Home inspectors have to see the framing, pipes and soil under houses, in spaces too low or foul to enter. We are a specialist maker selling through inspection-equipment dealers, and we need a battery-powered crawlspace inspection robot with cameras.

1. The inspector drives it by Wi-Fi from outside and sees live pictures. It stops if the link is lost, and one switch cuts every drive.
2. It passes a standard 457 x 610 mm floor hatch. It drives under a beam 220 mm above the ground and still sees ahead.
3. Mass with battery is 7.5 kg at most, since one person lowers it in.
4. It turns round between piers 700 mm apart.
5. It crosses, in both directions, a 38 x 89 mm board on edge and an 89 mm drainpipe.
6. It climbs 25° slopes of bare soil and does at least 0.6 m/s on the level.
7. It gives full-HD pictures with 20x zoom from at least 200 mm above the ground. Standing level, it looks 80° to each side without turning the vehicle.
8. While driving, the inspector can also watch the joists straight overhead. Both views need their own light.
9. It reports the distance to a wall up to 20 m ahead and warns of near obstacles.
10. It runs two hours on one 11.1 V pack, which our dealers' chargers suit, at an average draw of 45 W. The pack is changed on site with one hand tool.
11. It works in dust, damp and dripping water, but is never immersed.
12. Dealers replace a motor or a camera drive with hand tools and without soldering.
13. We will build 100 a year. We are a small sheet-metal and machine shop; there will be no moulds made for this product, and one fitter builds each machine.

**Design reasoning**

## What the crawlspace asks

The board and the beam pull against each other: the machine must get over 89 mm and under 220 mm. I design for 6.5 kg, or 64 N. The load cases are:

- **Turning on the spot, friction 1.** Each wheel carries 16 N. The forward part of its friction is 16 x 138.5 / √(138.5² + 161.5²) = 10.4 N, which is 0.81 N m at a 77.5 mm tyre radius.
- **A 25° slope.** 64 x sin 25° / 4 x 0.0775 = 0.52 N m a wheel.
- **Climbing the board.** Its edge is above the axles, so each front tyre lifts 16 N up an upright face: 16 x 0.0775 = 1.24 N m.
- **Standing on two wheels.** 32 N on each, with as much again sideways.

## Over the board, under the beam

| Layout | At the brief's limits | Result |
|---|---|---|
| Rigid body, four wheels | To lift the whole floor over 89 mm, a 37 mm gearhead needs its axle at about 103 mm. The wheels become 205 mm and the same stack of bodies tops 220 mm | Rejected |
| Two tracks | They bridge the board, but a rubber track is a moulded part, and we would depend on finding one of the right length | Rejected |
| Two hinged bodies with driven wheels under the belly | 155 mm wheels, hood top at 194 mm | Chosen |

The main wheels stand on a 277 mm wheelbase and a 323 mm track, and steer by skidding. Steering only the front wheels would take several moves between the piers.

Four 65 mm belly wheels carry the middle over a ridge. They clear level ground by 14 mm in front and 21 mm behind. Seen from the side they are 32 mm apart, so a 38 mm board cannot drop between them. The rear tyres run further in than the front ones, with 12 mm between their faces, so the pairs pass each other when the body arches.

Belly motors like the main ones would add 14 A to a full-load draw of 26.8 A, and the pack gives 35 A. Toothed belts from the main hubs drive them instead. With 38 teeth to 16, the belly tyre runs at 38/16 x 32.5/77.5 = 99.6% of the main tyre's speed, so neither scrubs. At the motor's limit the belt pulls 2.0 / 0.01814 = 110 N.

## Keeping the wheel's load off the gearmotor

The belt pushes the wheel's middle plane 61.5 mm out from the wall. On the gearmotor's 6 mm shaft, 32 N down and sideways would give 32 x (63.5 + 77.5) = 4,500 N mm, or about 210 MPa before any shock.

So the hub runs on a fixed hollow spindle, on two sealed 17 x 26 x 5 bearings 23 mm apart. The outer one takes 32 x 40/23 + 32 x 77.5/23 = 163 N from the wheel. A sleeve on the motor shaft ends in dogs that float in the wheel flange and pass torque only.

## The fold

If half the machine hangs beyond the hinge at axle distance, the fold must hold 32 x 0.1385 = 4.4 N m. A 12 V servo turns the right hinge pin. It hangs on its horn, with its case held by rubber grommets, so the hinge bushes take the body's load and the servo's bearings do not.

Six M3 class 12.9 screws clamp horn to pin with about 21 kN. At friction 0.15 and 7 mm radius that holds 22 N m, above the servo's 14.7 N m stall. A dowel in an arc slot stops the fold at ±32°; the servo is sent to ±30°.

The fold holds only under power. Carried switched off, the bodies could swing together on fingers, so a 6 mm ball lock pin, 10 mm under its head, locks them in line. It goes in by hand, on either side, through an ear on the hinge arm and the front tub's wall, 24 mm ahead of the hinge. If it is left in, and the servo pushes the same way as a half that hangs over a ridge, it must hold 14.7 + 4.4 = 19.1 N m. That is 19.1 / 0.024 = 796 N, or 66 MPa on the 2 mm wall. The pin also tilts in the arm, whose hole sees about 250 MPa at its edge; 6061-T6 yields at 276 MPa. That is too close, with play and shock left out, so the ear must be made thicker before release. The pin comes in the box and is out whenever the machine drives, so the model shows only its holes.

## A head that lies down

A fixed mast fails, because the lens stands 243 mm up. The mast therefore folds 90° forward. The wide camera has its own tilt, from 20° down to 100° up. It looks at the joists while the mast is upright, and ahead while the mast lies flat.

| Axis | Needs, N m | Rated / peak, N m |
|---|---|---|
| Main wheel | 0.81; 1.24 briefly, on the board | 1.0 / 2.0 |
| Fold | 4.4 | 5 / 14.7 |
| Pan | 0.30 (0.6 kg head, 0.12 m out, 25° side slope) | 0.8 / 2.4 |
| Mast tilt | 0.59 (0.6 kg at 0.10 m) | 0.8 / 2.4 |
| Wide camera tilt | under 0.1 | 0.8 / 2.4 |

The 0.6 kg is an estimate, to be weighed. One servo type serves the last three axes, so dealers stock one. The turntable runs on an acetal ring and hub, which take the tipping load off the pan servo.

## Pieces for a hundred a year without moulds

| Pieces | Material | Process and what it asks |
|---|---|---|
| Tubs | 5052-H32, 2 mm | Laser, brake, welded seams; inside radius equals thickness |
| Hood, cover, nose plate, tray | 5052-H32, 1.5 mm | Laser, brake; the hood's hips are welded |
| Mast legs, servo bracket | 5052-H32, 2 mm | Laser, brake |
| Hubs, spindles, wheel flanges | 6061-T6 | Turned, then milled; both hub bearing seats in one chucking |
| Hinge arms, drive plates | 6061-T6 | Milled; fits in one set-up |
| Belly and drive shafts | 303 stainless | Turned, then milled |
| Camera housings, belly rims, hub pulleys, guards | PA12 | Nylon powder printing; threads are inserts or thread-forming screws |
| Pan hub; thrust ring | Acetal | Turned; cut from sheet |
| Pivot bush | Brass C360 | Turned |
| Panes; gaskets; cable seals | Polycarbonate; foam; EPDM | Cut flat from sheet |

Wheels, belts, bearings, motors, servos, cameras, router, sensors and pack are bought.

## Power, leads and water

The pack holds 10 Ah, in cells of 2.5 Ah. With 8 Ah in the same size it would last 11.1 x 8 / 45 = 1.97 h before losses, just too short. Two hours at 45 W now take 90 of its 111 Wh.

The pack feeds a 30 A fuse, the main switch and one controller board. With every drive at its limit it gives 14 + 8 + 3.7 + 1.1 = 26.8 A. Sockets with different pin-outs take different plugs.

Ten leads cross the hinge 4 mm above its axis, where folding moves them least. They slide through a rubber comb in front, pass a slit seal behind, and are clamped once on the tray.

Foam closes the hood on all four sides around the electronics. The front body is open round the hinge pins. It holds cased units and the ultrasonic sensor. The sensor's bare board must be sprayed with acrylic lacquer against damp before it is fitted, with transducers and socket masked; the model's order of work lacks this step so far. The open transducers remain a weak spot under drips, and a sealed sensor has to take their place.

## Building and opening it

1. Press the fittings into the rear tub, then build its two drive corners.
2. Fit the tray with board, router and converter, then the switch and fuses.
3. Build the front body, and join the two with the hinge arms.
4. Fit the cover with its turntable and head.
5. Clamp the leads with the body fully arched, so that they keep their slack.
6. Fit battery, hood and wheels.

Four M3 screws release the hood for a change of pack. Every motor and servo unplugs. A rear motor comes out only after the tray, which I accept for the sake of a low body.

## Check against the brief

| Need | Verdict |
|---|---|
| 1 Wi-Fi, stops | Main switch cuts all drives; range and link-loss stop to be tested |
| 2 Hatch | Met: 409 wide, 460 long with the head lowered and looking ahead |
| 2 Beam, 220 mm | Rigid pieces 196 mm; the camera leads' loop to be tested |
| 3 Mass, 7.5 kg | 6.5 kg by design; to be weighed |
| 4 Turning, 700 mm | Met: √(432² + 409²) = 595 mm |
| 5 Board and pipe | Not shown: at friction 1, with the shift of load left out, the rear tyres push with 32 N, so the front ones can lift 32 N, just their load. The fold's help must be worked out, then tested |
| 6 Slope | Torque suffices; grip to be tested |
| 6 Speed, 0.6 m/s | 9.6 rad/s x 0.0775 = 0.74 m/s unloaded at 11.1 V; speed under load on a low pack to be worked out and tested |
| 7 Zoom view | Met: 20x full HD, lens at 243 mm, pan ±90° |
| 8 Overhead view, light | Met: 100° up, a lamp on each camera |
| 9 Distance, warning | Rangefinder rated 40 m with the mast up; missed with the head lowered, which covers its beam. Ultrasonic warning to be tested |
| 10 Two hours | 11.1 x 10 / 45 = 2.47 h before losses, but twelve 18650 cells fill the drawn pack and leave no room for socket and protection board; its size must be settled with the maker |
| 10 Pack change | Met: one hexagon key |
| 11 Dust and drips | Not met until a sealed ultrasonic sensor replaces the open one; the rest to be tested |
| 12 Repair | No soldering; getting a front motor out past the riveted nose plate is to be tested, and if it sticks, screws must replace the rivets |
| 13 No moulds | Met; build time to be tested |

Weak spots:

- 89 mm is the limit; a 114 mm drainpipe is not crossed.
- A 19 mm board on edge fits between the belly wheels, so the driver must arch the body first.
- The drive belts run bare, with a guard only inside their loop. An outer cover against grit is still to be worked out.
- A rear belly shaft sees 32 x (22 + 32.5) = 1,740 N mm at its 6 mm step, or 82 MPa. A hard drop could bend it; what drop it must survive is a question for the buyer, not yet answered.
## A covered beam

The rangefinder must look out beside the lowered head. Its place on the nose has to be worked out around the front motor. The model that follows doesn't have this change yet; it alters sheet metal and holds up its release.

design.py (build123d, millimetres) builds the pieces and their assembly, and ends with product, the parts list, where each made piece names the folder of its shop programs. Its other words: bodies: what moves as one, the first standing still; joins: how the copies of a body hold; joints: a tree, each at 0 in the pose drawn; stops: copies that meet at the end of a range; couples: gears, screws, belts and cables; rolls: how it runs on the floor; cables: drawn only; order: each copy with the way it comes from, and how far; show: about six seconds of the product at work; along: threaded on before the wire is fixed; yearly: how many are made in a year; spec: the ratings, loads, sizes and flows of such a product; drives: what moves each axis; tools: tool points with their payload. Part 1 of 4:

FILE: design.py
"""Crawlspace inspection crawler: two hinged bodies, eight driven wheels, a pan and tilt mast with two cameras."""

import functools
from math import asin, atan2, cos, degrees, hypot, pi, radians, sin, tan

from build123d import *


X, Y, Z = Vector(1, 0, 0), Vector(0, 1, 0), Vector(0, 0, 1)
SIDES = (-1, 1)
UP = (Align.CENTER, Align.CENTER, Align.MIN)
M3_CLEAR, M3_LOOSE, M4_CLEAR, RIVET_HOLE = 3.4, 4, 4.5, 3.1  # the loose hole takes up the scatter between two folded pieces
PRESS_M3, WIDE_M3, CLINCH_M4, STANDOFF_M4 = 4.2, 5.4, 5.4, 7.1  # holes for self-clinching nuts and standoffs; the wide M3 barrel gives a sheet its seat

# Wheels
TYRE_R, TYRE_HALF, LUG_H, LUGS, LUG_PHASE, RIM_R = 77.5, 43, 4, 20, 2, 48
LUG_MIDDLE = 7
AXLE_Y, TRACK = 138.5, 323
LUG_INNER = [(0.3, 13), (11, 7.8), (11, 16), (0.3, 23.4)]  # across, round the tread
LUG_OUTER = [(12.2, 7.4), (26.5, 0), (26.8, 3.6), (44, 5.6), (44, 8.2), (39, 8.6), (35.5, 18), (33, 8.7), (26.8, 8.5), (24.3, 16.5), (21.5, 9.8), (12.2, 15.3)]

# Drive corner: z runs outward from the tub wall, x toward the belly wheel.
# The hub runs on two bearings on a fixed spindle, so the gearmotor only turns it and carries none of the wheel's load.
# The rear tyres run 12 inside the front ones, so that the two pass each other when the body arches, however far the belts are drawn out.
BELT_SPAN, BELT_DROPS = 94, (19, 14.5)  # GT3 belt of 270
BELT_PITCH, BELT_Z, BELT_W, BELT_SLACK, BELT_PULL = 3, 7.3, 9, 5, 1.5  # the drive plate slides in to fit the belt, and out to tighten it
TOOTH_H, TOOTH_RADII, TOOTH_OFFSET, PITCH_LINE, BELT_BACK = 1.14, (0.85, 1.52, 0.25), 0.61, 0.381, 1.2  # GT3 belt: a tooth's height, its radii at tip, flank and root, and the flank's centre
GROOVE_PLAY = 0.1  # all round the tooth
HUB_TEETH, BELLY_TEETH = 38, 16  # belly and main tyres run at one speed over the ground, so that neither scrubs
MOTOR_OFFSET, MOTOR_PCD, MOTOR_LENGTH, MOTOR_SHAFT, MOTOR_TAP, MOTOR_BOSS = 7, 31, 70, 22, 4, 12  # 37 mm gearmotor
MOTOR_HOLES = [(MOTOR_OFFSET + MOTOR_PCD / 2 * cos(radians(a)), MOTOR_PCD / 2 * sin(radians(a))) for a in (-90, -30, 30, 90)]
PLATE_T, PLATE_BOSS_D, PLATE_BOSS_H, PLATE_R, PLATE_FLARE, PLATE_EDGE = 6, 21, 23, 12, 20, 6
PLATE_SLOTS = [(-11, 25), (11, 25)]  # along the wall and above the belly shaft
PLATE_CBORE, PLATE_LIP, SEAT_PRESS, JOURNAL_PLAY = 3, 2, 0.015, 0.01
NIP_GAP, NIP_RUN, NIP_Z, NIP_FLOOR, NIP_SCREW_X = 1.5, 2.5, (6.5, 16), 6, 37  # its gap to the pulleys, and to the tips of the belt's teeth
NIP_FORK, NIP_FOOT_T, NIP_PLAY, NIP_HOLE = 16, 3.5, 0.2, 4.3
HUB_BEARING, BELLY_BEARING, TILT_BEARING = (17, 26, 5), (6, 15, 5), (5, 11, 5)  # 6803, 696, 685
HUB_SEATS, CLIP = (19, 42), (16.2, 19.6, 1)  # the bearings' places; the retaining ring's groove, outside and thickness
SPINDLE_D, SPINDLE_SCREW_X, SPINDLE_RADII = 19, -19, (7, 20.5)  # round its own screw and round the motor
HUB_D, HUB_SEAT_D, HUB_SEAT_AF, HUB_NECK_Z, HUB_BODY_Z, HUB_FACE_Z, HUB_HEX_Z, HUB_END = 30, 26, 24, 6.5, 16.5, 49.5, 53.5, 61.5
HUB_BORE, HUB_FLANGE_D, HUB_FLANGE_T, HUB_PCD = 19.8, 44, 5, 36
HUB_SCREWS = [(HUB_PCD / 2 * cos(radians(a)), HUB_PCD / 2 * sin(radians(a))) for a in (45, 135, 225, 315)]
SPIGOT_Z, SPIGOT_PLAY, RECESS_D, RECESS_Z = 47.1, 0.04, 23.5, 50
DRIVE_D, DRIVE_BORE, DRIVE_Z, DRIVE_SET_Z = 11.5, 6, (4.5, 53), (9, 16)
DOG_W, DOG_L, DOG_PLAY, DOG_SLOT = 5, 4, 0.1, (15.6, 53.5)  # the slot's length and floor
WHEEL_HEX, HUB_HEX_D = 17, 20  # 1/8 scale wheel hexagon
BELLY_R, BELLY_W, BELLY_RIM_R, BELLY_FLANGE_D = 32.5, 16, 25.5, 18
BELLY_Z, BELLY_HUB_L, BELLY_DISH = -38, 14, 13  # the shaft's end, the rim's hub, and where the tyre begins; the rear rims are turned round
SHAFT_D, SHAFT_SEAT_D, SHAFT_END, SHAFT_FLAT_Z, SHAFT_FLATS, SHAFT_TAP = 6, 8, 23, 16, (1, 0.5), 10

# Hood and cover come straight down: their foam is pressed onto the walls' top edges, and their skirts touch none.
# The tubs' walls are TIG welded to floor, nose, bulkhead and tail, and dressed, before the seats are reamed and the powder goes on; the seams are drawn open
TUB_T, SKIN_T, PANE_T = 2, 1.5, 2
TUB_HALF, COVER_STANDOFF, HOOD_STANDOFF, SKIRT_PLAY = 100, 3, 6, 0.5  # the skirts pass their standoffs with this play, and spring in when screwed
COVER_HALF, HOOD_HALF = [TUB_HALF - TUB_T + standoff + SKIRT_PLAY + SKIN_T for standoff in (COVER_STANDOFF, HOOD_STANDOFF)]
CORNER_GAP = 0.4
FLOOR_HALF = TUB_HALF - TUB_T - CORNER_GAP
FLOOR_Z, WALL_EDGE_Z = 53, 58  # the gearheads lie on the flat of the walls, above the floor's bend; the front walls' edge passes over the drive plates' bosses
WELL_Z, REAR_WELL_Z, WELL_Y, STEP_Y = 87.5, 95, 71, 94  # the raised middle of the floor, 8 clear of the belly tyres
NOSE_Y, NOSE_WALL_Y, NOSE_Z, NOSE_GAP = -171, -166, (71, 108), 41
FRONT_END_Y, BULKHEAD_Y, TAIL_Y, REAR_TOP, TAIL_TOP = 4, 38, 203, 164.5, 170
FRONT_FLOOR = [(NOSE_WALL_Y, 111), (NOSE_WALL_Y, 76), (-143, FLOOR_Z), (-STEP_Y, FLOOR_Z), (-WELL_Y, WELL_Z), (FRONT_END_Y, WELL_Z), (FRONT_END_Y, 155.5)]
REAR_FLOOR = [(BULKHEAD_Y, 184), (BULKHEAD_Y, REAR_WELL_Z), (WELL_Y, REAR_WELL_Z), (STEP_Y, FLOOR_Z), (168, FLOOR_Z), (TAIL_Y, 88), (TAIL_Y, TAIL_TOP)]
SONAR_X, SONAR_Z, SONAR_PITCH, SONAR_D = -71, 90, 26, 16  # HC-SR04
SONAR_HOLES, SONAR_SCREW_Z, SONAR_HOLDER_T = [(-20.5, 8.5), (20.5, -8.5)], 13.5, 5.5
NOSE_RIVETS, NOSE_HOLE_Z, NOSE_SHELF_Z, LASER_SCREWS = [(-29.5, 85), (29.5, 85)], 94, 104, (-150, -130)
LIP_Y, LIP_Z, BROW_Z, DECK_Z, DECK_Y, CREST = -173, 99, 111, 124, (-140, -50), (-15, 158)
COVER_LINE = [(5, CREST[1]), CREST, (DECK_Y[1], DECK_Z), (DECK_Y[0], DECK_Z), (LIP_Y, BROW_Z), (LIP_Y, LIP_Z)]
COVER_SCREWS, HOOD_SCREWS = [(-149, 110), (-62, 110)], [(60, 151), (185, 151)]
COVER_GASKET_T, HOOD_GASKET_T, END_GASKET_T, PANE_GASKET_T, FOAM_SQUEEZE = 3, 6, 3, 1, 0.3
FRONT_TOP, PANE_GAP = 120.5, PANE_GASKET_T * (1 - FOAM_SQUEEZE)
COVER_GASKET_W, HOOD_GASKET_W, COVER_GASKET_X, HOOD_GASKET_V = 6, 12, 97.5, 53.5  # the strips' widths, and their middles: across the deck, and down the hood's slope
BULKHEAD_GASKET = [(103.5, 145), (103.5, 168.7), (58.5, 187.2), (55, 190.8)]  # half of it; its edge is pressed by the hood
TAIL_GASKET = [(101, 160), (101, 172.6), (97, 174.2)]  # likewise
FRONT_WINDOW = [(-46, 9.5), (46, 9.5), (90, 23), (90, 41), (-90, 41), (-90, 23)]  # across, up the slope
WINDOW_RIVETS, GROMMET_AT = [(-95, 32), (95, 32)], (-51, 25.5)
HOOD_Y, HOOD_TOP, HOOD_EAVE, HOOD_SKIRT = 104, 194, 171, 140
HOOD_CROWN, HOOD_LENGTH = (50, 62), 108  # half width and half length of the top, half length at the eaves
HOOD_WINDOW = [(-53, 10), (53, 10), (88, 44.5), (-88, 44.5)]  # along, down the slope
HOOD_PANE = [(61.5, 2.5, 2), (TAIL_Y - HOOD_Y, 51.5, 2), (TAIL_Y - HOOD_Y, 58.5, 2)]  # half of a pane
HOOD_RIVETS = [(s * u, v) for s in SIDES for u, v in ((59.5, 7.5), (92, 50.5))]
BADGE_RIVETS, BLANK_D, BLANK_HALF, BLANK_HOLES = [(-65, 29), (65, 29)], 56, 33, [(a * 27, b * 27) for a in SIDES for b in SIDES]

# Servos: length, width, height, output from the end, underside of the lugs, lug thickness, hole pattern, hole, top of the horn, spline, horn's thickness and screws
SERVO = dict(l=40, w=20, h=40.4, end=10, lug=28, t=2.5, holes=(49.5, 10), hole=4.2, horn=46.5, spline=5.9, disc=3, screws=4)  # standard size
BIG_SERVO = dict(l=65, w=30, h=48, end=16.5, lug=34, t=3, holes=(76, 17), hole=7, horn=55, spline=7.6, disc=5, screws=6)
HORN_D, HORN_PCD = 20, 14
# The pan and fold servos hang on their horns. Rubber grommets keep their cases from turning, and the screws are tightened on brass sleeves
PAN_MOUNT = dict(screw=2.5, sleeve=3.2, flange=7.5, lip=2.4, squeeze=0.4, collar=1, standoff=12)
FOLD_MOUNT = dict(screw=4, sleeve=5, flange=9.5, lip=1.8, squeeze=0.3, collar=1, standoff=25)

# Fold hinge
FOLD_Z, EAR_R = 105, 29
FOLD_SERVO_Z = -(FOLD_MOUNT["standoff"] + FOLD_MOUNT["lip"] - FOLD_MOUNT["squeeze"] + BIG_SERVO["t"] + BIG_SERVO["lug"])
ARM_R, ARM_T, ARM_RELIEF, ARM_STEP_X, ARM_SCREWS = 15, 6, 1.8, 37, (48, 62, 76)  # the arms bear sideways on the bushes' flanges, with 0.3 of play
PIN_D, PIN_BORE, COUPLING_HOLE = 19.92, 7, 3.2  # 19.945 when anodised
PIN_L = -FOLD_SERVO_Z - BIG_SERVO["horn"]  # six screws of class 12.9 clamp the horn to the right pin's end with 21 kN, which holds 22 N m by friction
BUSH_D, BUSH_BORE, BUSH_L, BUSH_FLANGE, BUSH_PRESS = 23, 20.1, 7, 1.5, 0.08  # its bore closes to 20.01 in the seat
STOP_PIN, DOWEL_PRESS = (6, 10, -4), 0.01  # diameter, length, inner end
LOCK_R, LOCK_EAR_R, LOCK_HOLE = 24, 7, 6.3  # a 6 mm ball lock pin, put in by hand ahead of the hinge, holds the bodies in line while they are carried; the hole leaves room for the powder
FOLD_RANGE, FOLD_STOP, FOLD_STOP_R, STOP_PLAY = 30, 32, 22, 0.2  # the servo is never sent as far as the stops
HATCH_X, HATCH_Z, HATCH_SCREWS = 34, (121, 155), [(27, 133), (27, 147)]

# Turntable and mast; the mast's sizes run from its pivot
PAN_Y, DISC_D, DISC_T, RING_T = -92, 84, 2, 1
DISC_HOLES, DISC_HOLE_D = [(34, s * 5.5) for s in SIDES], 4
DISC_TOP = DECK_Z + RING_T + DISC_T
# The turntable's bearing: the disc runs on a ring above the deck, and its hub runs in the deck's hole and grips under it
PAN_HOLE_D, PAN_HUB_D, PAN_FLANGE_D, PAN_HUB_H, PAN_LIFT = 40, 39.6, 58, 5.5, 0.3  # the deck's powder takes half of the lift
PAN_HUB_STEP, PAN_HUB_BORE = RING_T + SKIN_T + PAN_LIFT, HORN_D + 0.2
PAN_HUB_SCREWS = [(15 * cos(radians(a)), 15 * sin(radians(a))) for a in (0, 120, 240)]
PIVOT_Y, PIVOT_Z, MAST_LEAN, WIDE_TILT = -112, 141.5, 8, 85
MAST_HALF, MAST_R, MAST_TOP, MAST_T, MAST_PIVOT_D, PAD_T = 27.5, 12, 71, 2, 5, 5
MAST_SWING, MAST_STOPS, MAST_STOP_R = (-25, 90), (-26, 91), 12.5  # from upright; a pin behind the pivot stops it just beyond where the servo is sent
MAST_SERVO_X = MAST_HALF - MAST_T - SERVO["horn"]
FOOT_LEFT, FOOT_RIGHT, GUIDE_SCREW = -24, MAST_SERVO_X + SERVO["lug"], (-87.5, 156)
PIVOT_BUSH = dict(bore=3.1, d=MAST_PIVOT_D - 0.06, length=2.6, flange=8, t=1.8)
HEAD_SCREWS, MAST_JOINT_X = [(x, y) for x in (-15, 4) for y in (-6, 6)], -5.5
ZOOM_X, ZOOM_Y, ZOOM_Z, ZOOM_WALL, ZOOM_LID_T = (-46, 13), (-64, 40), (76, 129), 2.5, 2.5
LENS_X, LENS_Z, BEZEL_D, LENS_D = -16.5, 102, 51, 40
BLOCK, BLOCK_SCREWS = (42, 84, 44), [(LENS_X + s * 15, y) for s in SIDES for y in (-40, 22)]
LID_SCREWS = [(x, z) for x in (ZOOM_X[0] + 4, ZOOM_X[1] - 4) for z in (ZOOM_Z[0] + 4, ZOOM_Z[1] - 4)]
GUARD_X, GUARD_LIP, GUARD_SCREWS = 20.5, 1.5, [(8.5, -48), (8.5, -19)]
WIDE_Y, WIDE_Z, WIDE_X, WIDE_DEPTH, WIDE_HEIGHT, WIDE_WALL = -39, 103, (21.5, 68.5), (-23, 26), (-25, 26), 2
WIDE_MID = sum(WIDE_X) / 2
WIDE_POSTS = [(WIDE_MID + s * 18.3, z) for s in SIDES for z in (-19.8, 20.8)]
BOARD_CAMERA_HOLES = [(WIDE_MID + s * 14, s * 14) for s in SIDES]  # 32 mm board camera
TILT_SPAN, TILT_TEETH, TILT_BELT_X, TILT_BELT_W, TILT_SEATS = 70.5, 27, 14.8, 6, (14, 26)  # GT3 belt of 222
TILT_FLANGE_D, AXLE_SHIM, AXLE_WAY = 28, (5.1, 6.8, 1), 9
BRACKET_Y, BRACKET_X, BRACKET_SCREWS, BELT_TAKE_UP = 12.5, 54, [(-1, 83), (-1, 122)], 2.5
TILT_SERVO_X = BRACKET_X + SERVO["t"] + SERVO["lug"]
LAMP_LEAD_AT, ZOOM_LEAD_AT, WIDE_LEAD_AT = (-34, 31), (-30, 95), (54, 0)  # cable holes
ZOOM_GROMMET, WIDE_GROMMET, WIDE_BACK_T = (6.5, 11, 13), (4.5, 11, 13), 4  # bore, hole, flange; the holes pass the cameras' plugs
CAMERA_PLUG = (9.3, 3.2, 5)  # 1.25 pitch, six ways, keyed
LAMP_L, LAMP_H, LEDGE_H, LED_PITCH, LAMP_X = 54, 14, 14.5, 16.7, (-15, 50.5)

# Electronics in the rear body
TRAY_STANDOFF, BOARD_STANDOFF = 6, 6
TRAY_Z, TRAY_HALF, TRAY_Y = REAR_WELL_Z + TRAY_STANDOFF, TUB_HALF - TUB_T - 1, (BULKHEAD_Y + TUB_T + 1.5, TAIL_Y - TUB_T)  # it clears each wall by 1, and the bulkhead by 1.5
TRAY_TOP, TRAY_FLANGE, TRAY_HOLE = TRAY_Z + SKIN_T, (100, 185), (74, 108)
TRAY_FEET, TRAY_TABS, TRAY_TAB_W = [(s * 88, 49) for s in SIDES], [(s * 62, TRAY_Z + 11) for s in SIDES], 16  # it is screwed down in front, and to the tail by two tabs
BOARD_X, BOARD_Y, BOARD_Z, BOARD_T, BOARD_R = (-94, 54), (64, 126), TRAY_Z + BOARD_STANDOFF, 1.6, 3
BOARD_HOLES = [(-88, 69), (49, 69), (-88, 121), (49, 121), (-20, 121)]
BATTERY, STRAP_W = (112, 66, 38), 20
PACK_TABS, PACK_TAB, PACK_BUMPERS, BUMPER_Z = (-27, 27), (12, 19), (-23, -3), TRAY_Z + 12  # rubber bumpers hold the pack lengthwise
BUMPER, BUMPER_SQUEEZE = (10, 3), 0.3
BATTERY_AT = (TRAY_HALF - SKIN_T - BUMPER[1] + BUMPER_SQUEEZE - BATTERY[0] / 2, 163)
PACK_TAB_X = BATTERY_AT[0] - BATTERY[0] / 2 - BUMPER[1] + BUMPER_SQUEEZE
ROUTER, ROUTER_AT, STRAP_T = (58, 56, 25), (-58, 168), 1.5
CONVERTER_AT, CONVERTER_SCREWS = (76, 72), (-22, 22)
SWITCH_AT, FUSE_AT, CHARGE_FUSE_AT, JACK_AT, ANTENNA_AT = (-80, 152), (-46, 152), (-57, 137), (-30, 137), (-84, 134)
SWITCH_HOLE, SWITCH_DEPTH, SWITCH_TABS, PANE_ANTENNA_AT = (28, 11), 24, 5, (20, 28)
FUSE_HOLE, FUSE_DEPTH, FUSE_TABS = (24, 11), 24, 4.6  # holder for an ATO blade fuse
PACK_PLUG_AT, PLUG_DEPTH, PLUG_L = (-16, 31), 7, 21  # XT60 in the pack's left end
# Leads across the hinge: place along x, diameter. They are clamped once, on the tray; before it they bend freely over 85 and more, close by the hinge's axis.
CROSSING = {"left motor": (-73, 4), "sonar": (-66, 3), "mast servo": (-59.5, 4.5), "zoom": (-51.5, 6.5), "wide": (-43.5, 4.5), "tilt servo": (-36, 4),
            "laser": (-19, 3), "pan servo": (-7, 3), "fold servo": (5, 3.5), "right motor": (18, 4)}
LEAD_Z, LEAD_GRIP, LOOP_R = 109, 0.4, 15
SLOT_X, FRONT_SLOT_Z, REAR_SLOT_Z, SEAL_T, SEAL_LAP = (-78, 23), (96, 122), (103.5, 115.5), 2, 4
CLAMP_X, CLAMP_Y, CLAMP_H = (-84, 29), (43, 52), 9
CLAMP_SCREWS = [(x, sum(CLAMP_Y) / 2) for x in (-79.5, -27.5, 24.5)]
# Upright sockets on the board. Each voltage and pin-out has a kind of its own, so that no plug fits where it would do harm.
SOCKET_SIZES = {"motor": (12.6, 7.4, 9.9, 17.9), "servo": (4.4, 12.6, 9.9, 17.9), "fold": (9.6, 9.6, 12.8, 24), "sonar": (5.8, 12.4, 7, 9.8), "laser": (4.5, 9.9, 6, 8),
                "converter": (15.8, 8.5, 9.4, 16.5), "router": (9.6, 7.4, 9.9, 17.9)}  # along x, along y, height, and height with the plug in
ROW_Y = 80
SOCKETS_AT = {"left motor": ("motor", -81, ROW_Y), "right motor": ("motor", 19, ROW_Y), "rear left motor": ("motor", 41, 86), "rear right motor": ("motor", 34, 106),
              **{name: ("servo", CROSSING[name][0], ROW_Y) for name in ("mast servo", "tilt servo", "pan servo")}, "fold servo": ("fold", CROSSING["fold servo"][0], ROW_Y),
              "sonar": ("sonar", -67, ROW_Y), "laser": ("laser", CROSSING["laser"][0], ROW_Y), "converter": ("converter", 36, 71), "router": ("router", -76, 119)}
DRIVERS_AT = {name: (x, y + 10.5) for name, (kind, x, y) in SOCKETS_AT.items() if kind == "motor"}
DRIVER_H = 1.2  # HTSSOP-16
INLET_AT, INLET_PITCH, CONVERTER_PITCH, REGULATOR_AT = (4, 119), 7.2, 3.96, (5, 97)  # XT60 and JST VH


# Features

def facing(at, way, x=None):
    """A place whose z points that way."""
    return Location(Plane(at, x_dir=x, z_dir=way))


def outline(*corners):
    """A closed sketch through corners (u, v) or (u, v, radius)."""
    with BuildSketch() as sketch:
        points = [c[:2] for c in corners]
        area = sum(a[0] * b[1] - b[0] * a[1] for a, b in zip(points, points[1:] + points[:1]))
        Polygon(*(points if area > 0 else points[::-1]), align=None)
        for corner in corners:
            if len(corner) > 2:
                fillet(sketch.vertices().sort_by_distance(corner[:2])[0], corner[2])
    return sketch.sketch


def slots(places, d, travel):
    with BuildSketch() as sketch:
        with Locations(*places):
            SlotCenterToCenter(travel, d)
    return sketch.sketch


def rect(u, v, r=0):
    """A rectangle from u[0] to u[1] and v[0] to v[1], with corner radius r."""
    return outline(*[(a, b, r) if r else (a, b) for a, b in ((u[0], v[0]), (u[1], v[0]), (u[1], v[1]), (u[0], v[1]))])


def circles(places, d):
    with BuildSketch() as sketch:
        with Locations(*places):
            Circle(d / 2)
    return sketch.sketch


def pad(axis, span, sketch, mode=Mode.ADD):
    """Extrudes a sketch along an axis from span[0] to span[1]. It is drawn in (y, z), (x, z) or (x, y)."""
    plane = {"x": Plane.YZ.offset(span[0]), "y": Plane.XZ.offset(-span[0]), "z": Plane.XY.offset(span[0])}[axis]
    extrude(plane * sketch, amount=span[1] - span[0], dir={"x": X, "y": Y, "z": Z}[axis], mode=mode)


def cut(axis, span, sketch):
    pad(axis, span, sketch, Mode.SUBTRACT)


def pierce(plane, sketch, reach=3):
    """Cuts a sketch through the sheet that lies on a plane."""
    extrude(plane * sketch, amount=reach, both=True, mode=Mode.SUBTRACT)


def turned(*profile, mode=Mode.ADD, at=Location()):
    """Revolves a profile of (radius, z) about the z axis."""
    revolve(at * (Plane.XZ * outline(*profile)), axis=Axis.Z.located(at), mode=mode)


def bent_section(line, t):
    """The section of a sheet that lies to the left of a line, with inside radius t in each bend."""
    points = [Vector(*p) for p in line]
    ways = [(b - a).normalized() for a, b in zip(points, points[1:])]
    near, far = [], []
    for k, point in enumerate(points):
        before, after = ways[max(k - 1, 0)], ways[min(k, len(ways) - 1)]
        inner = point + Z.cross(before + after) * (t / (1 + before.dot(after)))
        turn = before.cross(after).Z
        radii = ((), ()) if abs(turn) < 1e-9 else ((2 * t,), (t,)) if turn > 0 else ((t,), (2 * t,))
        near.append((point.X, point.Y, *radii[0]))
        far.append((inner.X, inner.Y, *radii[1]))
    return outline(*near, *far[::-1])


def bend(start, end, first, second, t):
    """The bend, inside radius t, along the sharp outer corner start-end between faces with these outward normals."""
    start, along = Vector(start), Vector(end) - Vector(start)
    centre = start - (first + second) * (2 * t / (1 + first.dot(second)))
    end_face = Face(Wire.make_polygon([centre + first * t, centre + first * 2 * t, centre + first * 2 * t + along, centre + first * t + along]))
    revolve(end_face, axis=Axis(centre, first.cross(second)), revolution_arc=first.get_angle(second))


def pulley_radius(teeth):
    """Tip radius of a GT3 pulley."""
    return BELT_PITCH * teeth / (2 * pi) - PITCH_LINE


def pulley_groove(tip):
    """The belt's tooth with its clearance, sunk into a pulley of this radius from the +x side."""
    bottom, flank = (r + GROOVE_PLAY for r in TOOTH_RADII[:2])
    lean = degrees(asin(TOOTH_OFFSET / (flank - bottom)))  # where the two arcs meet
    with BuildSketch() as sketch:
        with BuildLine():
            floor = CenterArc((tip - TOOTH_H + TOOTH_RADII[0], 0), bottom, 180 - lean, 2 * lean)
            side = JernArc(floor @ 1, floor % 1, flank, 100 - lean)
            other = mirror(side, about=Plane.XZ)
            Line(side @ 1, other.edge() @ 1)
        make_face()
    return sketch.sketch


def pulley_section(teeth):
    """GT3 grooves, 1.24 deep and 2.0 wide, with the belt's root radius at their mouths."""
    tip = pulley_radius(teeth)
    groove = pulley_groove(tip)
    with BuildSketch() as sketch:
        Circle(tip)
        with PolarLocations(0, teeth):
            add(groove, mode=Mode.SUBTRACT)
        fillet([v for v in vertices() if abs(hypot(v.X, v.Y) - tip) < 1e-3], TOOTH_RADII[2])
    return sketch.sketch


def stop_slot(centre, radius, start, end, d):
    """The arc in which a pin of diameter d runs from one angle to the other."""
    short = degrees(STOP_PLAY / radius)
    with BuildSketch() as sketch:
        with BuildLine(mode=Mode.PRIVATE):
            path = CenterArc(centre, radius, start + short, end - start - 2 * short)
        SlotArc(path, d + 2 * STOP_PLAY)
    return sketch.sketch


def wrapped(span, r0, r1):
    """The outline round two circles on the x axis."""
    s = (r0 - r1) / span
    c = (1 - s * s) ** 0.5
    with BuildSketch() as sketch:
        with BuildLine():
            ThreePointArc((r0 * s, r0 * c), (-r0, 0), (r0 * s, -r0 * c))
            Line((r0 * s, -r0 * c), (span + r1 * s, -r1 * c))
            ThreePointArc((span + r1 * s, -r1 * c), (span + r1, 0), (span + r1 * s, r1 * c))
            Line((span + r1 * s, r1 * c), (r0 * s, r0 * c))
        make_face()
    return sketch.sketch


def flatted(d, x0, x1):
    """A circle cut off at x0 and x1."""
    return circles([(0, 0)], d) & rect((x0, x1), (-d, d))


def hexagon(across):
    with BuildSketch() as sketch:
        RegularPolygon(across / 2, 6, major_radius=False)
    return sketch.sketch


def horn_holes(u=0, v=0, servo=SERVO):
    turns = [radians((k + 0.5) * 360 / servo["screws"]) for k in range(servo["screws"])]
    return [(u + HORN_PCD / 2 * cos(a), v + HORN_PCD / 2 * sin(a)) for a in turns]


def both_halves(half):
    """The corners of a symmetric outline, from those on its right."""
    return [*half, *[(-u, *rest) for u, *rest in half[::-1]]]


def lug_holes(servo):
    """A servo's four holes, from its output; the case lies toward +x."""
    return [(servo["l"] / 2 - servo["end"] + s * servo["holes"][0] / 2, w * servo["holes"][1] / 2) for s in SIDES for w in SIDES]


# Places

CORNERS = [facing((side * TUB_HALF, end * AXLE_Y, TYRE_R), X * side, (0, -end * cos(radians(drop)), -sin(radians(drop))))
           for end, drop in zip(SIDES, BELT_DROPS) for side in SIDES]  # front left, front right, rear left, rear right
BELLIES = [corner * Pos(BELT_SPAN, 0, 0) for corner in CORNERS]
BELLY_RIMS = [belly * (Pos(0, 0, BELLY_Z) if k < 2 else Pos(0, 0, BELLY_Z + BELLY_HUB_L) * Rot(180, 0, 0)) for k, belly in enumerate(BELLIES)]
PLATES = [facing(belly.position, X * side, Y * side) for belly, side in zip(BELLIES, SIDES * 2)]
PLATE_SCREWS = [[Pos(0, end * (BELT_SLACK - BELT_PULL) / 2, 0) * plate * Pos(x, y, 0) for x, y in PLATE_SLOTS] for plate, end in zip(PLATES, (-1, -1, 1, 1))]
HINGES = [facing((side * TUB_HALF, 0, FOLD_Z), X * side, Y) for side in SIDES]
SLOPE = Plane((0, DECK_Y[1], DECK_Z), x_dir=X, z_dir=(0, DECK_Z - CREST[1], CREST[0] - DECK_Y[1]))
BROW = Plane((0, LIP_Y, BROW_Z), x_dir=X, z_dir=(0, BROW_Z - DECK_Z, DECK_Y[0] - LIP_Y))
HOOD_RISE, HOOD_RUN = HOOD_TOP - HOOD_EAVE, (HOOD_HALF - HOOD_CROWN[0], HOOD_LENGTH - HOOD_CROWN[1])
HOOD_SIDES = [Plane((s * HOOD_CROWN[0], HOOD_Y, HOOD_TOP), x_dir=Y * -s, z_dir=(s * HOOD_RISE, 0, HOOD_RUN[0])) for s in SIDES]
HOOD_ENDS = [Plane((0, HOOD_Y + s * HOOD_CROWN[1], HOOD_TOP), x_dir=X * s, z_dir=(0, s * HOOD_RISE, HOOD_RUN[1])) for s in SIDES]
MAST = Location((0, PIVOT_Y, PIVOT_Z), (-MAST_LEAN, 0, 0))
WIDE = MAST * Location((0, WIDE_Y, WIDE_Z), (-WIDE_TILT, 0, 0))
TILT_AXLE = MAST * facing((0, WIDE_Y, WIDE_Z), X, Y)
PAN_SERVO = Pos(0, PAN_Y, DECK_Z + RING_T - SERVO["horn"])
PAN_LUGS = lug_holes(SERVO)[2:]  # only the far lug is held
MAST_SERVO = facing((MAST_SERVO_X, PIVOT_Y, PIVOT_Z), X, Y)
TILT_SERVO = MAST * facing((TILT_SERVO_X, WIDE_Y + TILT_SPAN, WIDE_Z), -X, -Z)
FOLD_SERVO = facing((TUB_HALF + FOLD_SERVO_Z, 0, FOLD_Z), X, -Y)
PACK_PLUG = Pos(BATTERY_AT[0] - BATTERY[0] / 2, BATTERY_AT[1] + PACK_PLUG_AT[0], TRAY_TOP + PACK_PLUG_AT[1])
SONAR = facing((SONAR_X, NOSE_WALL_Y + TUB_T, SONAR_Z), -Y, X)
LAMPS = [MAST * facing((LAMP_X[0], ZOOM_Y[0] + 4, ZOOM_Z[0] - LAMP_H / 2 - 0.5), -Y, X), WIDE * facing((LAMP_X[1], WIDE_DEPTH[0] + 9, WIDE_HEIGHT[0] - LAMP_H / 2 - 0.5), -Y, X)]


def spot(place, *point):
    return (place * Pos(*point)).position


def on_wall(place, points):
    """Points of a place, as (y, z) on the tub's wall."""
    return [(p.Y, p.Z) for p in (spot(place, *point, 0) for point in points)]


def floor_and_wall(floor, k, side):
    """Half a tub: the bent floor, and a side wall bent up from its flat stretch, which begins at corner k."""
    relief = []
    for near, far, s in ((k, k - 1, -1), (k + 1, k + 2, 1)):  # it ends square, 8 up each slope
        slope = (Vector(*floor[far]) - Vector(*floor[near])).normalized()
        end, inward = Vector(*floor[near]) + slope * 8, Z.cross(slope) * s
        relief += [tuple(end + inward * 4)[:2], tuple(end - inward * 4)[:2], (floor[near][0], FLOOR_Z - 4)][::-s]
    pad("x", (0, FLOOR_HALF), bent_section(floor, TUB_T))
    cut("x", (TUB_HALF - 2 * TUB_T, TUB_HALF), outline(*relief))
    pad("x", (TUB_HALF - TUB_T, TUB_HALF), outline(*side))
    bend((TUB_HALF, floor[k][0] + 3, FLOOR_Z), (TUB_HALF, floor[k + 1][0] - 3, FLOOR_Z), -Z, X, TUB_T)


def drive_holes(k):
    wall, corner = (TUB_HALF - TUB_T, TUB_HALF), CORNERS[k]
    cut("x", wall, circles(on_wall(corner, [(0, 0)]), MOTOR_BOSS + 1))
    cut("x", wall, circles(on_wall(corner, MOTOR_HOLES), M3_CLEAR))
    cut("x", wall, circles(on_wall(corner, [(SPINDLE_SCREW_X, 0), (NIP_SCREW_X, 0)]), CLINCH_M4))
    cut("x", wall, circles([(screw.position.Y, screw.position.Z) for screw in PLATE_SCREWS[k]], CLINCH_M4))


# Sheet metal

def make_front_tub():
    low, wall = FLOOR_Z + 2 * TUB_T, (TUB_HALF - TUB_T, TUB_HALF)
    nose = NOSE_Y + 2 * TUB_T
    side = [(nose, NOSE_Z[0]), (-151, low), (-STEP_Y, low), (-WELL_Y, WALL_EDGE_Z), (-33, WALL_EDGE_Z, 4), (-24, WELL_Z, 4), (EAR_R, WELL_Z, 12), (EAR_R, FOLD_Z + EAR_R, 20), (FRONT_END_Y, FOLD_Z + EAR_R),
            (FRONT_END_Y, 152, 2), (-14, 152), (-46.5, FRONT_TOP), (DECK_Y[0] - 1, FRONT_TOP), (nose, BROW_Z)]
    with BuildPart() as tub:
        floor_and_wall(FRONT_FLOOR, 2, side)
        # the wall's front end turns in across the nose
        bend((TUB_HALF, NOSE_Y, NOSE_Z[0]), (TUB_HALF, NOSE_Y, NOSE_Z[1]), X, -Y, TUB_T)
        pad("y", (NOSE_Y, NOSE_Y + TUB_T), outline((NOSE_GAP, NOSE_Z[0], 1), (TUB_HALF - 2 * TUB_T, NOSE_Z[0]), (TUB_HALF - 2 * TUB_T, NOSE_Z[1]), (NOSE_GAP, NOSE_Z[1], 1)))
        drive_holes(1)
        cut("x", wall, circles([(0, FOLD_Z)], BUSH_D))
        cut("x", wall, circles([(-LOCK_R, FOLD_Z)], LOCK_HOLE))
        cut("x", wall, circles(COVER_SCREWS, WIDE_M3))
        mirror(about=Plane.YZ)
        cut("x", wall, circles(on_wall(FOLD_SERVO, lug_holes(BIG_SERVO)), STANDOFF_M4))
        cut("x", (-TUB_HALF, 0), stop_slot((0, FOLD_Z), FOLD_STOP_R, -FOLD_STOP, FOLD_STOP, STOP_PIN[0]))
        front = (NOSE_Y - 1, NOSE_WALL_Y + TUB_T)
        cut("y", front, circles([(SONAR_X + s * SONAR_PITCH / 2, SONAR_Z) for s in SIDES], SONAR_D + 1))
        cut("y", front, circles(NOSE_RIVETS, RIVET_HOLE))
        cut("y", front, rect((-37, 37), (90, 120), 2))
        cut("y", (NOSE_WALL_Y, NOSE_WALL_Y + TUB_T), circles([(SONAR_X, SONAR_Z + SONAR_SCREW_Z)], M3_LOOSE))
        cut("y", (NOSE_Y, NOSE_Y + TUB_T), rect((SONAR_X - 3.5, SONAR_X + 3.5), (SONAR_Z + SONAR_SCREW_Z - 3.5, BROW_Z), 2))  # the way to that screw, behind the lip
        back = (FRONT_END_Y - 2 * TUB_T - 1, FRONT_END_Y + 1)
        cut("y", back, rect(SLOT_X, FRONT_SLOT_Z, 3))
        cut("y", back, rect((HATCH_X, wall[0] - 0.1), (WELL_Z - 1, CREST[1])))  # the fold servo lifts out this way
        cut("y", back, circles(HATCH_SCREWS, PRESS_M3))
        cut("y", back, rect((0.1 - wall[0], PIN_L + 3 - TUB_HALF), (WELL_Z - 1, FOLD_Z + 13)))  # the idle pin and its bush
    return tub.part


def make_rear_tub():
    low, wall, tail = FLOOR_Z + 2 * TUB_T, (TUB_HALF - TUB_T, TUB_HALF), (TAIL_Y - TUB_T, TAIL_Y)
    side = [(BULKHEAD_Y, 90, 2), (BULKHEAD_Y - 8, 86, 3), (BULKHEAD_Y - 8, low + 10, 3), (BULKHEAD_Y + 8, low), (172, low), (TAIL_Y, 88), (TAIL_Y, REAR_TOP, 2), (BULKHEAD_Y, REAR_TOP, 2)]
    with BuildPart() as tub:
        floor_and_wall(REAR_FLOOR, 3, side)
        cut("y", (BULKHEAD_Y, BULKHEAD_Y + TUB_T), outline((48, 184), (FLOOR_HALF, REAR_TOP - 2), (FLOOR_HALF, 184)))  # the bulkhead follows the hood
        drive_holes(3)
        y, z = on_wall(CORNERS[3], [(BELT_SPAN, 0)])[0]
        cut("x", wall, slots([(y + (BELT_SLACK - BELT_PULL) / 2, z)], PLATE_BOSS_D + 2, BELT_SLACK + BELT_PULL))
        cut("x", wall, circles([(y, FOLD_Z) for y in ARM_SCREWS], CLINCH_M4))
        cut("x", wall, circles(HOOD_SCREWS, WIDE_M3))
        cut("y", tail, outline((84, TAIL_TOP), (FLOOR_HALF, REAR_TOP), (FLOOR_HALF, TAIL_TOP)))
        mirror(about=Plane.YZ)
        cut("y", (BULKHEAD_Y, BULKHEAD_Y + TUB_T), rect(SLOT_X, REAR_SLOT_Z, 3))
        cut("z", (REAR_WELL_Z, REAR_WELL_Z + TUB_T), circles(TRAY_FEET, WIDE_M3))
        cut("y", tail, circles(TRAY_TABS, M3_LOOSE))
        # switch, fuses, charging socket and antenna
        for place, hole in ((SWITCH_AT, SWITCH_HOLE), (FUSE_AT, FUSE_HOLE)):
            cut("y", tail, rect(*[(at - size / 2, at + size / 2) for at, size in zip(place, hole)]))
        cut("y", tail, circles([CHARGE_FUSE_AT], 12.3))
        cut("y", tail, circles([JACK_AT, ANTENNA_AT], 8.3))
    return tub.part


def make_front_cover():
    flat, skirt = COVER_HALF - 2 * SKIN_T, (COVER_HALF - SKIN_T, COVER_HALF)
    brow = hypot(DECK_Y[0] - LIP_Y, DECK_Z - BROW_Z)

    def along(plane, s, down=0):
        point = plane.from_local_coords((COVER_HALF, s, -down))
        return point.Y, point.Z

    with BuildPart() as cover:
        pad("x", (0, flat), bent_section(COVER_LINE, SKIN_T))
        pad("y", (LIP_Y, LIP_Y + SKIN_T), rect((flat, skirt[0] - CORNER_GAP), (LIP_Z, BROW_Z - 3.5)))
        pierce(SLOPE, outline((flat, 42.5), (96, 47), (96, 60), (flat, 60)))  # the crest passes into the hood
        cut("z", (150, 160), rect((96, flat), (CREST[0] + 0.5, COVER_LINE[0][0])))
        # each of the three facets has a skirt of its own
        bend((COVER_HALF, *along(BROW, 3)), (COVER_HALF, *along(BROW, brow - 1.5)), BROW.z_dir, X, SKIN_T)
        pad("x", skirt, outline(along(BROW, 3, 2 * SKIN_T), along(BROW, brow - 1.5, 2 * SKIN_T), (DECK_Y[0] - 0.3, LIP_Z), (LIP_Y, LIP_Z), (LIP_Y, BROW_Z - 3.5)))
        bend((COVER_HALF, DECK_Y[0] + 1, DECK_Z), (COVER_HALF, DECK_Y[1] - 1.5, DECK_Z), Z, X, SKIN_T)
        pad("x", skirt, rect((DECK_Y[0] + 1, DECK_Y[1] - 1.5), (LIP_Z, DECK_Z - 2 * SKIN_T)))
        bend((COVER_HALF, *along(SLOPE, 1.5)), (COVER_HALF, *along(SLOPE, 41)), SLOPE.z_dir, X, SKIN_T)
        pad("x", skirt, outline(along(SLOPE, 1.5, 2 * SKIN_T), along(SLOPE, 41, 2 * SKIN_T), (*along(SLOPE, 41, 15), 2), (*along(SLOPE, 1.5, 15), 2)))
        cut("x", skirt, circles(COVER_SCREWS, M3_LOOSE))
        cut("y", (LIP_Y, LIP_Y + SKIN_T), outline((0, LIP_Z), (0, LIP_Z + 1), (39.3, LIP_Z + 1), (39.3, LIP_Z + 3.5), (40.8, LIP_Z + 3.5), (40.8, LIP_Z)))
        mirror(about=Plane.YZ)
        pierce(SLOPE, outline(*FRONT_WINDOW))
        pierce(SLOPE, circles(WINDOW_RIVETS, RIVET_HOLE))
        deck = Plane.XY.offset(DECK_Z)
        pierce(deck, circles([(0, PAN_Y)], PAN_HOLE_D))
        pierce(deck, circles([(x, PAN_Y + y) for x, y in PAN_LUGS], PRESS_M3))
    return cover.part

def make_hood():
    """The four hips are TIG welded tight and dressed before the powder goes on; the seams are drawn open."""
    radius, seam = 2 * SKIN_T, 0.9  # at the hips the inner edges meet within 0.4
    with BuildPart() as hood:
        backs = [radius * tan(atan2(HOOD_RISE, run) / 2) for run in HOOD_RUN]
        pad("z", (HOOD_TOP - SKIN_T, HOOD_TOP), rect((backs[0] - HOOD_CROWN[0], HOOD_CROWN[0] - backs[0]), (HOOD_Y - HOOD_CROWN[1] + backs[1], HOOD_Y + HOOD_CROWN[1] - backs[1])))
        for k, facets, crown, eave in ((0, HOOD_SIDES, HOOD_CROWN[1], HOOD_LENGTH), (1, HOOD_ENDS, HOOD_CROWN[0], HOOD_HALF)):
            slant = hypot(HOOD_RISE, HOOD_RUN[k])
            for facet in facets:
                out = Vector(facet.z_dir.X, facet.z_dir.Y).normalized()
                skirted = facet is not HOOD_ENDS[0]
                back = radius * tan(radians(facet.z_dir.get_angle(out)) / 2) if skirted else 0
                top, foot = crown - 1.2, eave - seam - back * (eave - crown) / slant - (1.2 if k else 0)
                bend(facet.from_local_coords((-top, 0)), facet.from_local_coords((top, 0)), Z, facet.z_dir, SKIN_T)
                upper, lower = [crown + v * (eave - crown) / slant - seam for v in (backs[k], slant - back)]
                extrude(facet * outline((-upper, backs[k]), (upper, backs[k]), (lower, slant - back), (-lower, slant - back)), amount=-SKIN_T)
                if skirted:
                    bend(facet.from_local_coords((-foot, slant)), facet.from_local_coords((foot, slant)), facet.z_dir, out, SKIN_T)
                    skirt = Plane(facet.from_local_coords((0, slant)), x_dir=facet.x_dir, z_dir=out)
                    depth = 12 if k else HOOD_EAVE - HOOD_SKIRT  # rear lip
                    extrude(skirt * outline((-foot, back), (foot, back), (foot, depth, 3), (-foot, depth, 3)), amount=-SKIN_T)
        for facet in HOOD_SIDES:
            pierce(facet, outline(*HOOD_WINDOW))
            pierce(facet, circles(HOOD_RIVETS, RIVET_HOLE))
        pierce(HOOD_ENDS[0], circles(BADGE_RIVETS, RIVET_HOLE))
        top = Plane((0, HOOD_Y, HOOD_TOP))
        pierce(top, circles([(0, 0)], BLANK_D))
        pierce(top, circles(BLANK_HOLES, M3_CLEAR))
        cut("x", (-HOOD_HALF, HOOD_HALF), circles(HOOD_SCREWS, M3_LOOSE))
    return hood.part


def make_nose_plate():
    y = NOSE_WALL_Y + TUB_T
    with BuildPart() as plate:
        pad("x", (-NOSE_GAP, NOSE_GAP), bent_section([(-122, NOSE_SHELF_Z), (y, NOSE_SHELF_Z), (y, 80)], SKIN_T))  # the shelf carries the rangefinder
        for s in SIDES:
            cut("z", (100, 105), outline((s * NOSE_GAP, -152), (s * 14, -122), (s * NOSE_GAP, -122)))
        cut("y", (y, y + SKIN_T), circles([(0, NOSE_HOLE_Z)], 7))
        cut("y", (y, y + SKIN_T), circles(NOSE_RIVETS, RIVET_HOLE))
        cut("z", (100, 105), circles([(0, at) for at in LASER_SCREWS], M3_CLEAR))
    return plate.part


def make_servo_hatch():
    with BuildPart() as hatch:
        left, right, case = HATCH_SCREWS[0][0] - 6, FLOOR_HALF - 0.4, (TUB_HALF + FOLD_SERVO_Z - 0.5, TUB_HALF + FOLD_SERVO_Z + BIG_SERVO["h"] + 0.5)
        low, over_bush = WELL_Z + 2 * TUB_T + 0.5, FOLD_Z + BUSH_D / 2 + 0.5  # its leg closes the wall left of the servo; on the right it stops above the bush
        pad("z", (0, SKIN_T), outline((left, HATCH_Z[1], 2), (left, HATCH_Z[0], 2), (HATCH_X - 5, HATCH_Z[0] - 6), (HATCH_X - 5, low, 2), (case[0], low), (case[0], HATCH_Z[0]), (case[1], HATCH_Z[0]),
                                      (case[1], over_bush), (right, over_bush), (right, HATCH_Z[1], 2)))
        with Locations(*HATCH_SCREWS):
            Hole(M3_LOOSE / 2)
    return hatch.part


def make_tray():
    flat, flange, sheet = TRAY_HALF - 2 * SKIN_T, TRAY_FLANGE, (TRAY_Z, TRAY_TOP)
    (tab_x, tab_z), back = TRAY_TABS[1], TRAY_Y[1]
    tab = (tab_x - TRAY_TAB_W / 2, tab_x + TRAY_TAB_W / 2)
    with BuildPart() as tray:
        pad("z", sheet, outline((0, TRAY_Y[0]), (flat, TRAY_Y[0], 4), (flat, back - 0.5, 4), (0, back - 0.5)))
        bend((TRAY_HALF, flange[0], TRAY_Z), (TRAY_HALF, flange[1], TRAY_Z), -Z, X, SKIN_T)
        pad("x", (TRAY_HALF - SKIN_T, TRAY_HALF), outline((flange[0], TRAY_Z + 2 * SKIN_T), (flange[1], TRAY_Z + 2 * SKIN_T), (flange[1], TRAY_Z + 19, 3), (flange[0], TRAY_Z + 19, 3)))
        cut("z", sheet, rect((tab[0] - SKIN_T, tab[1] + SKIN_T), (back - 2 * SKIN_T, back)))
        bend((tab[0], back, TRAY_Z), (tab[1], back, TRAY_Z), -Z, Y, SKIN_T)
        pad("y", (back - SKIN_T, back), outline((tab[0], TRAY_Z + 2 * SKIN_T), (tab[1], TRAY_Z + 2 * SKIN_T), (tab[1], tab_z + 7, 3), (tab[0], tab_z + 7, 3)))
        cut("y", (back - SKIN_T, back), circles([(tab_x, tab_z)], PRESS_M3))
        mirror(about=Plane.YZ)
        cut("z", sheet, circles(TRAY_FEET, M3_LOOSE))
        cut("z", sheet, circles(BOARD_HOLES + CLAMP_SCREWS + [(CONVERTER_AT[0], CONVERTER_AT[1] + y) for y in CONVERTER_SCREWS], PRESS_M3))
        cut("z", sheet, circles([TRAY_HOLE], 16))
        for y in PACK_TABS:  # two tabs stand up at the pack's left end
            ends = [BATTERY_AT[1] + y + s * PACK_TAB[0] / 2 for s in SIDES]
            root, top = PACK_TAB_X - 2 * SKIN_T, TRAY_Z + PACK_TAB[1]
            cut("z", sheet, rect((root, root + PACK_TAB[1] + 2), (ends[0] - SKIN_T, ends[1] + SKIN_T)))
            bend((PACK_TAB_X, ends[0], TRAY_Z), (PACK_TAB_X, ends[1], TRAY_Z), -Z, X, SKIN_T)
            pad("x", (PACK_TAB_X - SKIN_T, PACK_TAB_X), outline((ends[0], TRAY_Z + 2 * SKIN_T), (ends[1], TRAY_Z + 2 * SKIN_T), (ends[1], top, 3), (ends[0], top, 3)))
        slot = rect((-STRAP_W / 2 - 1, STRAP_W / 2 + 1), (-1.2, 1.2), 1)
        for s in SIDES:
            cut("z", sheet, Pos(BATTERY_AT[0], BATTERY_AT[1] + s * (BATTERY[1] + STRAP_T) / 2) * slot)
            cut("z", sheet, Pos(ROUTER_AT[0] + s * (ROUTER[0] + STRAP_T) / 2, ROUTER_AT[1]) * Rot(0, 0, 90) * slot)
    return tray.part


def make_pan_disc():
    with BuildPart() as disc:
        Cylinder(DISC_D / 2, DISC_T, align=UP)
        Hole(PIN_BORE / 2)
        with Locations(*horn_holes(), *PAN_HUB_SCREWS):
            Hole(M3_CLEAR / 2)
        with Locations(*DISC_HOLES):
            Hole(DISC_HOLE_D / 2)
    return disc.part


def make_thrust_ring():
    with BuildPart() as ring:
        Cylinder(DISC_D / 2 - 2, RING_T, align=UP)
        Hole(PAN_HOLE_D / 2)
    return ring.part


def make_mast_foot():
    base, bend_top = (DISC_TOP, DISC_TOP + SKIN_T), DISC_TOP + 2 * SKIN_T
    left, right = FOOT_LEFT + 2 * SKIN_T, FOOT_RIGHT - 2 * SKIN_T
    case = (PIVOT_Y - SERVO["end"] - 0.4, PIVOT_Y - SERVO["end"] + SERVO["l"] + 0.4)
    ears, cheek = [(case[0] - 9.5, case[0]), (case[1], case[1] + 9.5)], (PIVOT_Y - 11, PIVOT_Y + 29)
    with BuildPart() as foot:
        pad("z", base, outline((left, cheek[0]), (-10, ears[0][0]), (right, ears[0][0]), (right, case[0] + 2), (20, case[0] + 2, 2), (20, case[1] - 2, 2), (right, case[1] - 2),
                               (right, ears[1][1]), (left, ears[1][1], 3)))
        for ear in ears:
            bend((FOOT_RIGHT, ear[0], DISC_TOP), (FOOT_RIGHT, ear[1], DISC_TOP), -Z, X, SKIN_T)
            pad("x", (FOOT_RIGHT - SKIN_T, FOOT_RIGHT), outline((ear[0], bend_top), (ear[1], bend_top), (ear[1], PIVOT_Z + 10, 2), (ear[0], PIVOT_Z + 10, 2)))
        cut("x", (0, FOOT_RIGHT), circles(on_wall(MAST_SERVO, lug_holes(SERVO)), M3_CLEAR))
        bend((FOOT_LEFT, cheek[0], DISC_TOP), (FOOT_LEFT, cheek[1], DISC_TOP), -Z, -X, SKIN_T)
        pad("x", (FOOT_LEFT, FOOT_LEFT + SKIN_T), outline((cheek[0], bend_top), (cheek[1], bend_top), (cheek[1], GUIDE_SCREW[1] + 5, 4), (PIVOT_Y + 9, GUIDE_SCREW[1] + 5, 4), (cheek[0], PIVOT_Z + 6, 4)))
        cut("x", (FOOT_LEFT, 0), circles([(PIVOT_Y, PIVOT_Z), (PIVOT_Y + MAST_STOP_R, PIVOT_Z)], PRESS_M3))
        cut("x", (FOOT_LEFT, 0), circles([GUIDE_SCREW], 2.4))
        cut("z", base, circles([(0, PAN_Y)], PIN_BORE))
        cut("z", base, circles(horn_holes(0, PAN_Y) + [(x, PAN_Y + y) for x, y in PAN_HUB_SCREWS], M3_CLEAR))
    return foot.part


def mast_leg(side):
    """A leg with a round foot."""
    line = [(side * MAST_HALF, -MAST_R), (side * MAST_HALF, MAST_TOP), (MAST_JOINT_X + side * 0.5, MAST_TOP)]
    pad("y", (-MAST_R, MAST_R), bent_section(line[::side], MAST_T))
    cut("x", (-MAST_HALF, MAST_HALF), rect((-MAST_R, MAST_R), (-MAST_R, 0)) - circles([(0, 0)], 2 * MAST_R))
    cut("z", (MAST_TOP - MAST_T, MAST_TOP), circles(HEAD_SCREWS, M3_CLEAR))


def make_driven_leg():
    with BuildPart() as leg:
        mast_leg(1)
        cut("x", (0, MAST_HALF), circles([(0, 0)], PIN_BORE - 0.5))
        cut("x", (0, MAST_HALF), circles(horn_holes(), M3_CLEAR))
    return leg.part


def make_idle_leg():
    with BuildPart() as leg:
        mast_leg(-1)
        cut("x", (-MAST_HALF, 0), circles([(0, 0)], MAST_PIVOT_D))
        pad("x", (-MAST_HALF, MAST_T - MAST_HALF), outline((0, -9), (0, -13.9), (-5, -12.9, 3), (-9.5, -7.3)))  # the heel meets the stop when the mast lies level
        cut("x", (-MAST_HALF, 0), stop_slot((0, 0), MAST_STOP_R, -MAST_STOPS[1], -MAST_STOPS[0], PRESS_M3))
    return leg.part


def make_servo_bracket():
    t, web = MAST_T, (BRACKET_Y, BRACKET_Y + MAST_T)
    left, right, axis = ZOOM_X[1] + 2 * t, BRACKET_X - 2 * t, WIDE_Y + TILT_SPAN
    tabs, flange = [(ZOOM_Z[0], 88.5), (117.5, 127)], (62, 124)
    with BuildPart() as bracket:
        pad("y", web, outline((20.5, 10, 5), (right, 10, 5), (right, tabs[1][1], 2), (left, tabs[1][1]), (left, tabs[1][0]), (23, tabs[1][0], 2), (23, tabs[0][1], 2), (left, tabs[0][1]),
                              (left, tabs[0][0]), (20.5, tabs[0][0] - 4)))
        for tab in tabs:
            bend((ZOOM_X[1], web[1], tab[0]), (ZOOM_X[1], web[1], tab[1]), Y, -X, t)
            pad("x", (ZOOM_X[1], ZOOM_X[1] + t), outline((-8, tab[0], 2), (web[1] - 2 * t, tab[0]), (web[1] - 2 * t, tab[1]), (-8, tab[1], 2)))
        cut("x", (ZOOM_X[1], left), slots(BRACKET_SCREWS, M3_CLEAR, BELT_TAKE_UP))  # the bracket slides back to tighten the belt
        bend((BRACKET_X, web[0], flange[0]), (BRACKET_X, web[0], flange[1]), -Y, X, t)
        pad("x", (BRACKET_X - t, BRACKET_X), outline((web[0] + 2 * t, flange[0]), (axis + 15, flange[0], 3), (axis + 15, flange[1], 3), (web[0] + 2 * t, flange[1])))
        cut("x", (right, BRACKET_X), rect((axis - 10.5, axis + 10.5), (WIDE_Z - 30.5, WIDE_Z + 10.5)))
        cut("x", (right, BRACKET_X), circles([(axis + y, WIDE_Z - x) for x, y in lug_holes(SERVO)], M3_CLEAR))
    return bracket.part


# Panes and seals

def make_front_pane():
    with BuildPart() as pane:
        pad("z", (0, PANE_T), outline((-48, 4.5, 3), (48, 4.5, 3), (99.8, 19, 3), (99.8, 44.5, 3), (-99.8, 44.5, 3), (-99.8, 19, 3)))
        with Locations(*WINDOW_RIVETS):
            Hole(RIVET_HOLE / 2)
        with Locations(GROMMET_AT):
            Hole(9.5)
    return pane.part


def make_hood_pane():
    with BuildPart() as pane:
        pad("z", (0, PANE_T), outline(*both_halves(HOOD_PANE)))
        with Locations(*HOOD_RIVETS):
            Hole(RIVET_HOLE / 2)
    return pane.part


def make_badge_pane():
    with BuildPart() as pane:
        pad("z", (0, PANE_T), rect((-70, 70), (23, 40), 3))
        with Locations(*BADGE_RIVETS):
            Hole(RIVET_HOLE / 2)
    return pane.part


def make_lidar_blank():
    with BuildPart() as blank:
        pad("z", (0, PANE_T), rect((-BLANK_HALF, BLANK_HALF), (-BLANK_HALF, BLANK_HALF), 5))
        with Locations(*BLANK_HOLES):
            Hole(M3_CLEAR / 2)
    return blank.part


def make_pane_gasket():
    with BuildPart() as frame:
        pad("z", (0, PANE_GASKET_T), outline(*both_halves(HOOD_PANE)))
        cut("z", (0, PANE_GASKET_T), outline(*HOOD_WINDOW))
        with Locations(*HOOD_RIVETS):
            Hole(RIVET_HOLE / 2)
    return frame.part


def make_blank_gasket():
    with BuildPart() as frame:
        pad("z", (0, PANE_GASKET_T), rect((-BLANK_HALF, BLANK_HALF), (-BLANK_HALF, BLANK_HALF), 5))
        Hole(BLANK_D / 2)
        with Locations(*BLANK_HOLES):
            Hole(1.5)  # it closes round its screw
    return frame.part


def slot_cover(slot, slit):
    """A rubber sheet over a bulkhead's slot; its slit opens to let the plugs through."""
    pad("z", (0, SEAL_T), rect(*[(low - SEAL_LAP, high + SEAL_LAP) for low, high in (SLOT_X, slot)], 3))
    cut("z", (0, SEAL_T), rect((CROSSING["left motor"][0], CROSSING["right motor"][0]), (slit - 0.1, slit + 0.1)))


def make_cable_seal():
    with BuildPart() as seal:
        slot_cover(REAR_SLOT_Z, LEAD_Z)
        for x, d in CROSSING.values():
            with Locations((x, LEAD_Z)):
                Hole((d - LEAD_GRIP) / 2)  # it closes round its lead
    return seal.part


def make_lead_comb():
    """It keeps the leads apart and off the slot's edges, and lets them rise, fall and slide as the body folds."""
    middle, high = sum(FRONT_SLOT_Z) / 2, FRONT_SLOT_Z[1] - FRONT_SLOT_Z[0] - 1
    with BuildPart() as comb:
        slot_cover(FRONT_SLOT_Z, middle)
        with BuildSketch():
            for x, d in CROSSING.values():
                with Locations((x, middle)):
                    SlotOverall(high, d + LEAD_GRIP, rotation=90)
        extrude(amount=SEAL_T, mode=Mode.SUBTRACT)
    return comb.part


def make_cover_gasket():
    """A foam strip, drawn at its free thickness."""
    with BuildPart() as strip:
        Box(DECK_Y[1] - DECK_Y[0] - 2, COVER_GASKET_W, COVER_GASKET_T, align=UP)
    return strip.part


def make_hood_gasket():
    """Likewise; it has a notch for the pane's rear rivet at each end, so that it fits either side."""
    u, v = HOOD_RIVETS[-1]
    with BuildPart() as strip:
        Box(TAIL_Y - BULKHEAD_Y, HOOD_GASKET_W, HOOD_GASKET_T, align=UP)
        for s in SIDES:
            cut("z", (0, HOOD_GASKET_T), Pos(s * (HOOD_Y + u - (BULKHEAD_Y + TAIL_Y) / 2), v - HOOD_GASKET_V) * rect((-3, 3), (-5, 3), 1))
    return strip.part


def make_bulkhead_gasket():
    with BuildPart() as strip:
        pad("z", (0, END_GASKET_T), outline(*both_halves(BULKHEAD_GASKET)))
    return strip.part


def make_tail_gasket():
    with BuildPart() as strip:
        pad("z", (0, END_GASKET_T), outline(*both_halves(TAIL_GASKET)))
    return strip.part


def make_leg_pad():
    with BuildPart() as strip:
        pad("z", (0, PAD_T), rect((-MAST_R, MAST_R), (28, MAST_TOP - 5), 1))
    return strip.part


# Machined pieces

def drive_plate_outline():
    apex, top = -PLATE_R / sin(radians(PLATE_FLARE)), PLATE_SLOTS[0][1] + PLATE_EDGE
    half = (top - apex) * tan(radians(PLATE_FLARE))
    return outline((0, apex, PLATE_R), (half, top, PLATE_EDGE), (-half, top, PLATE_EDGE))
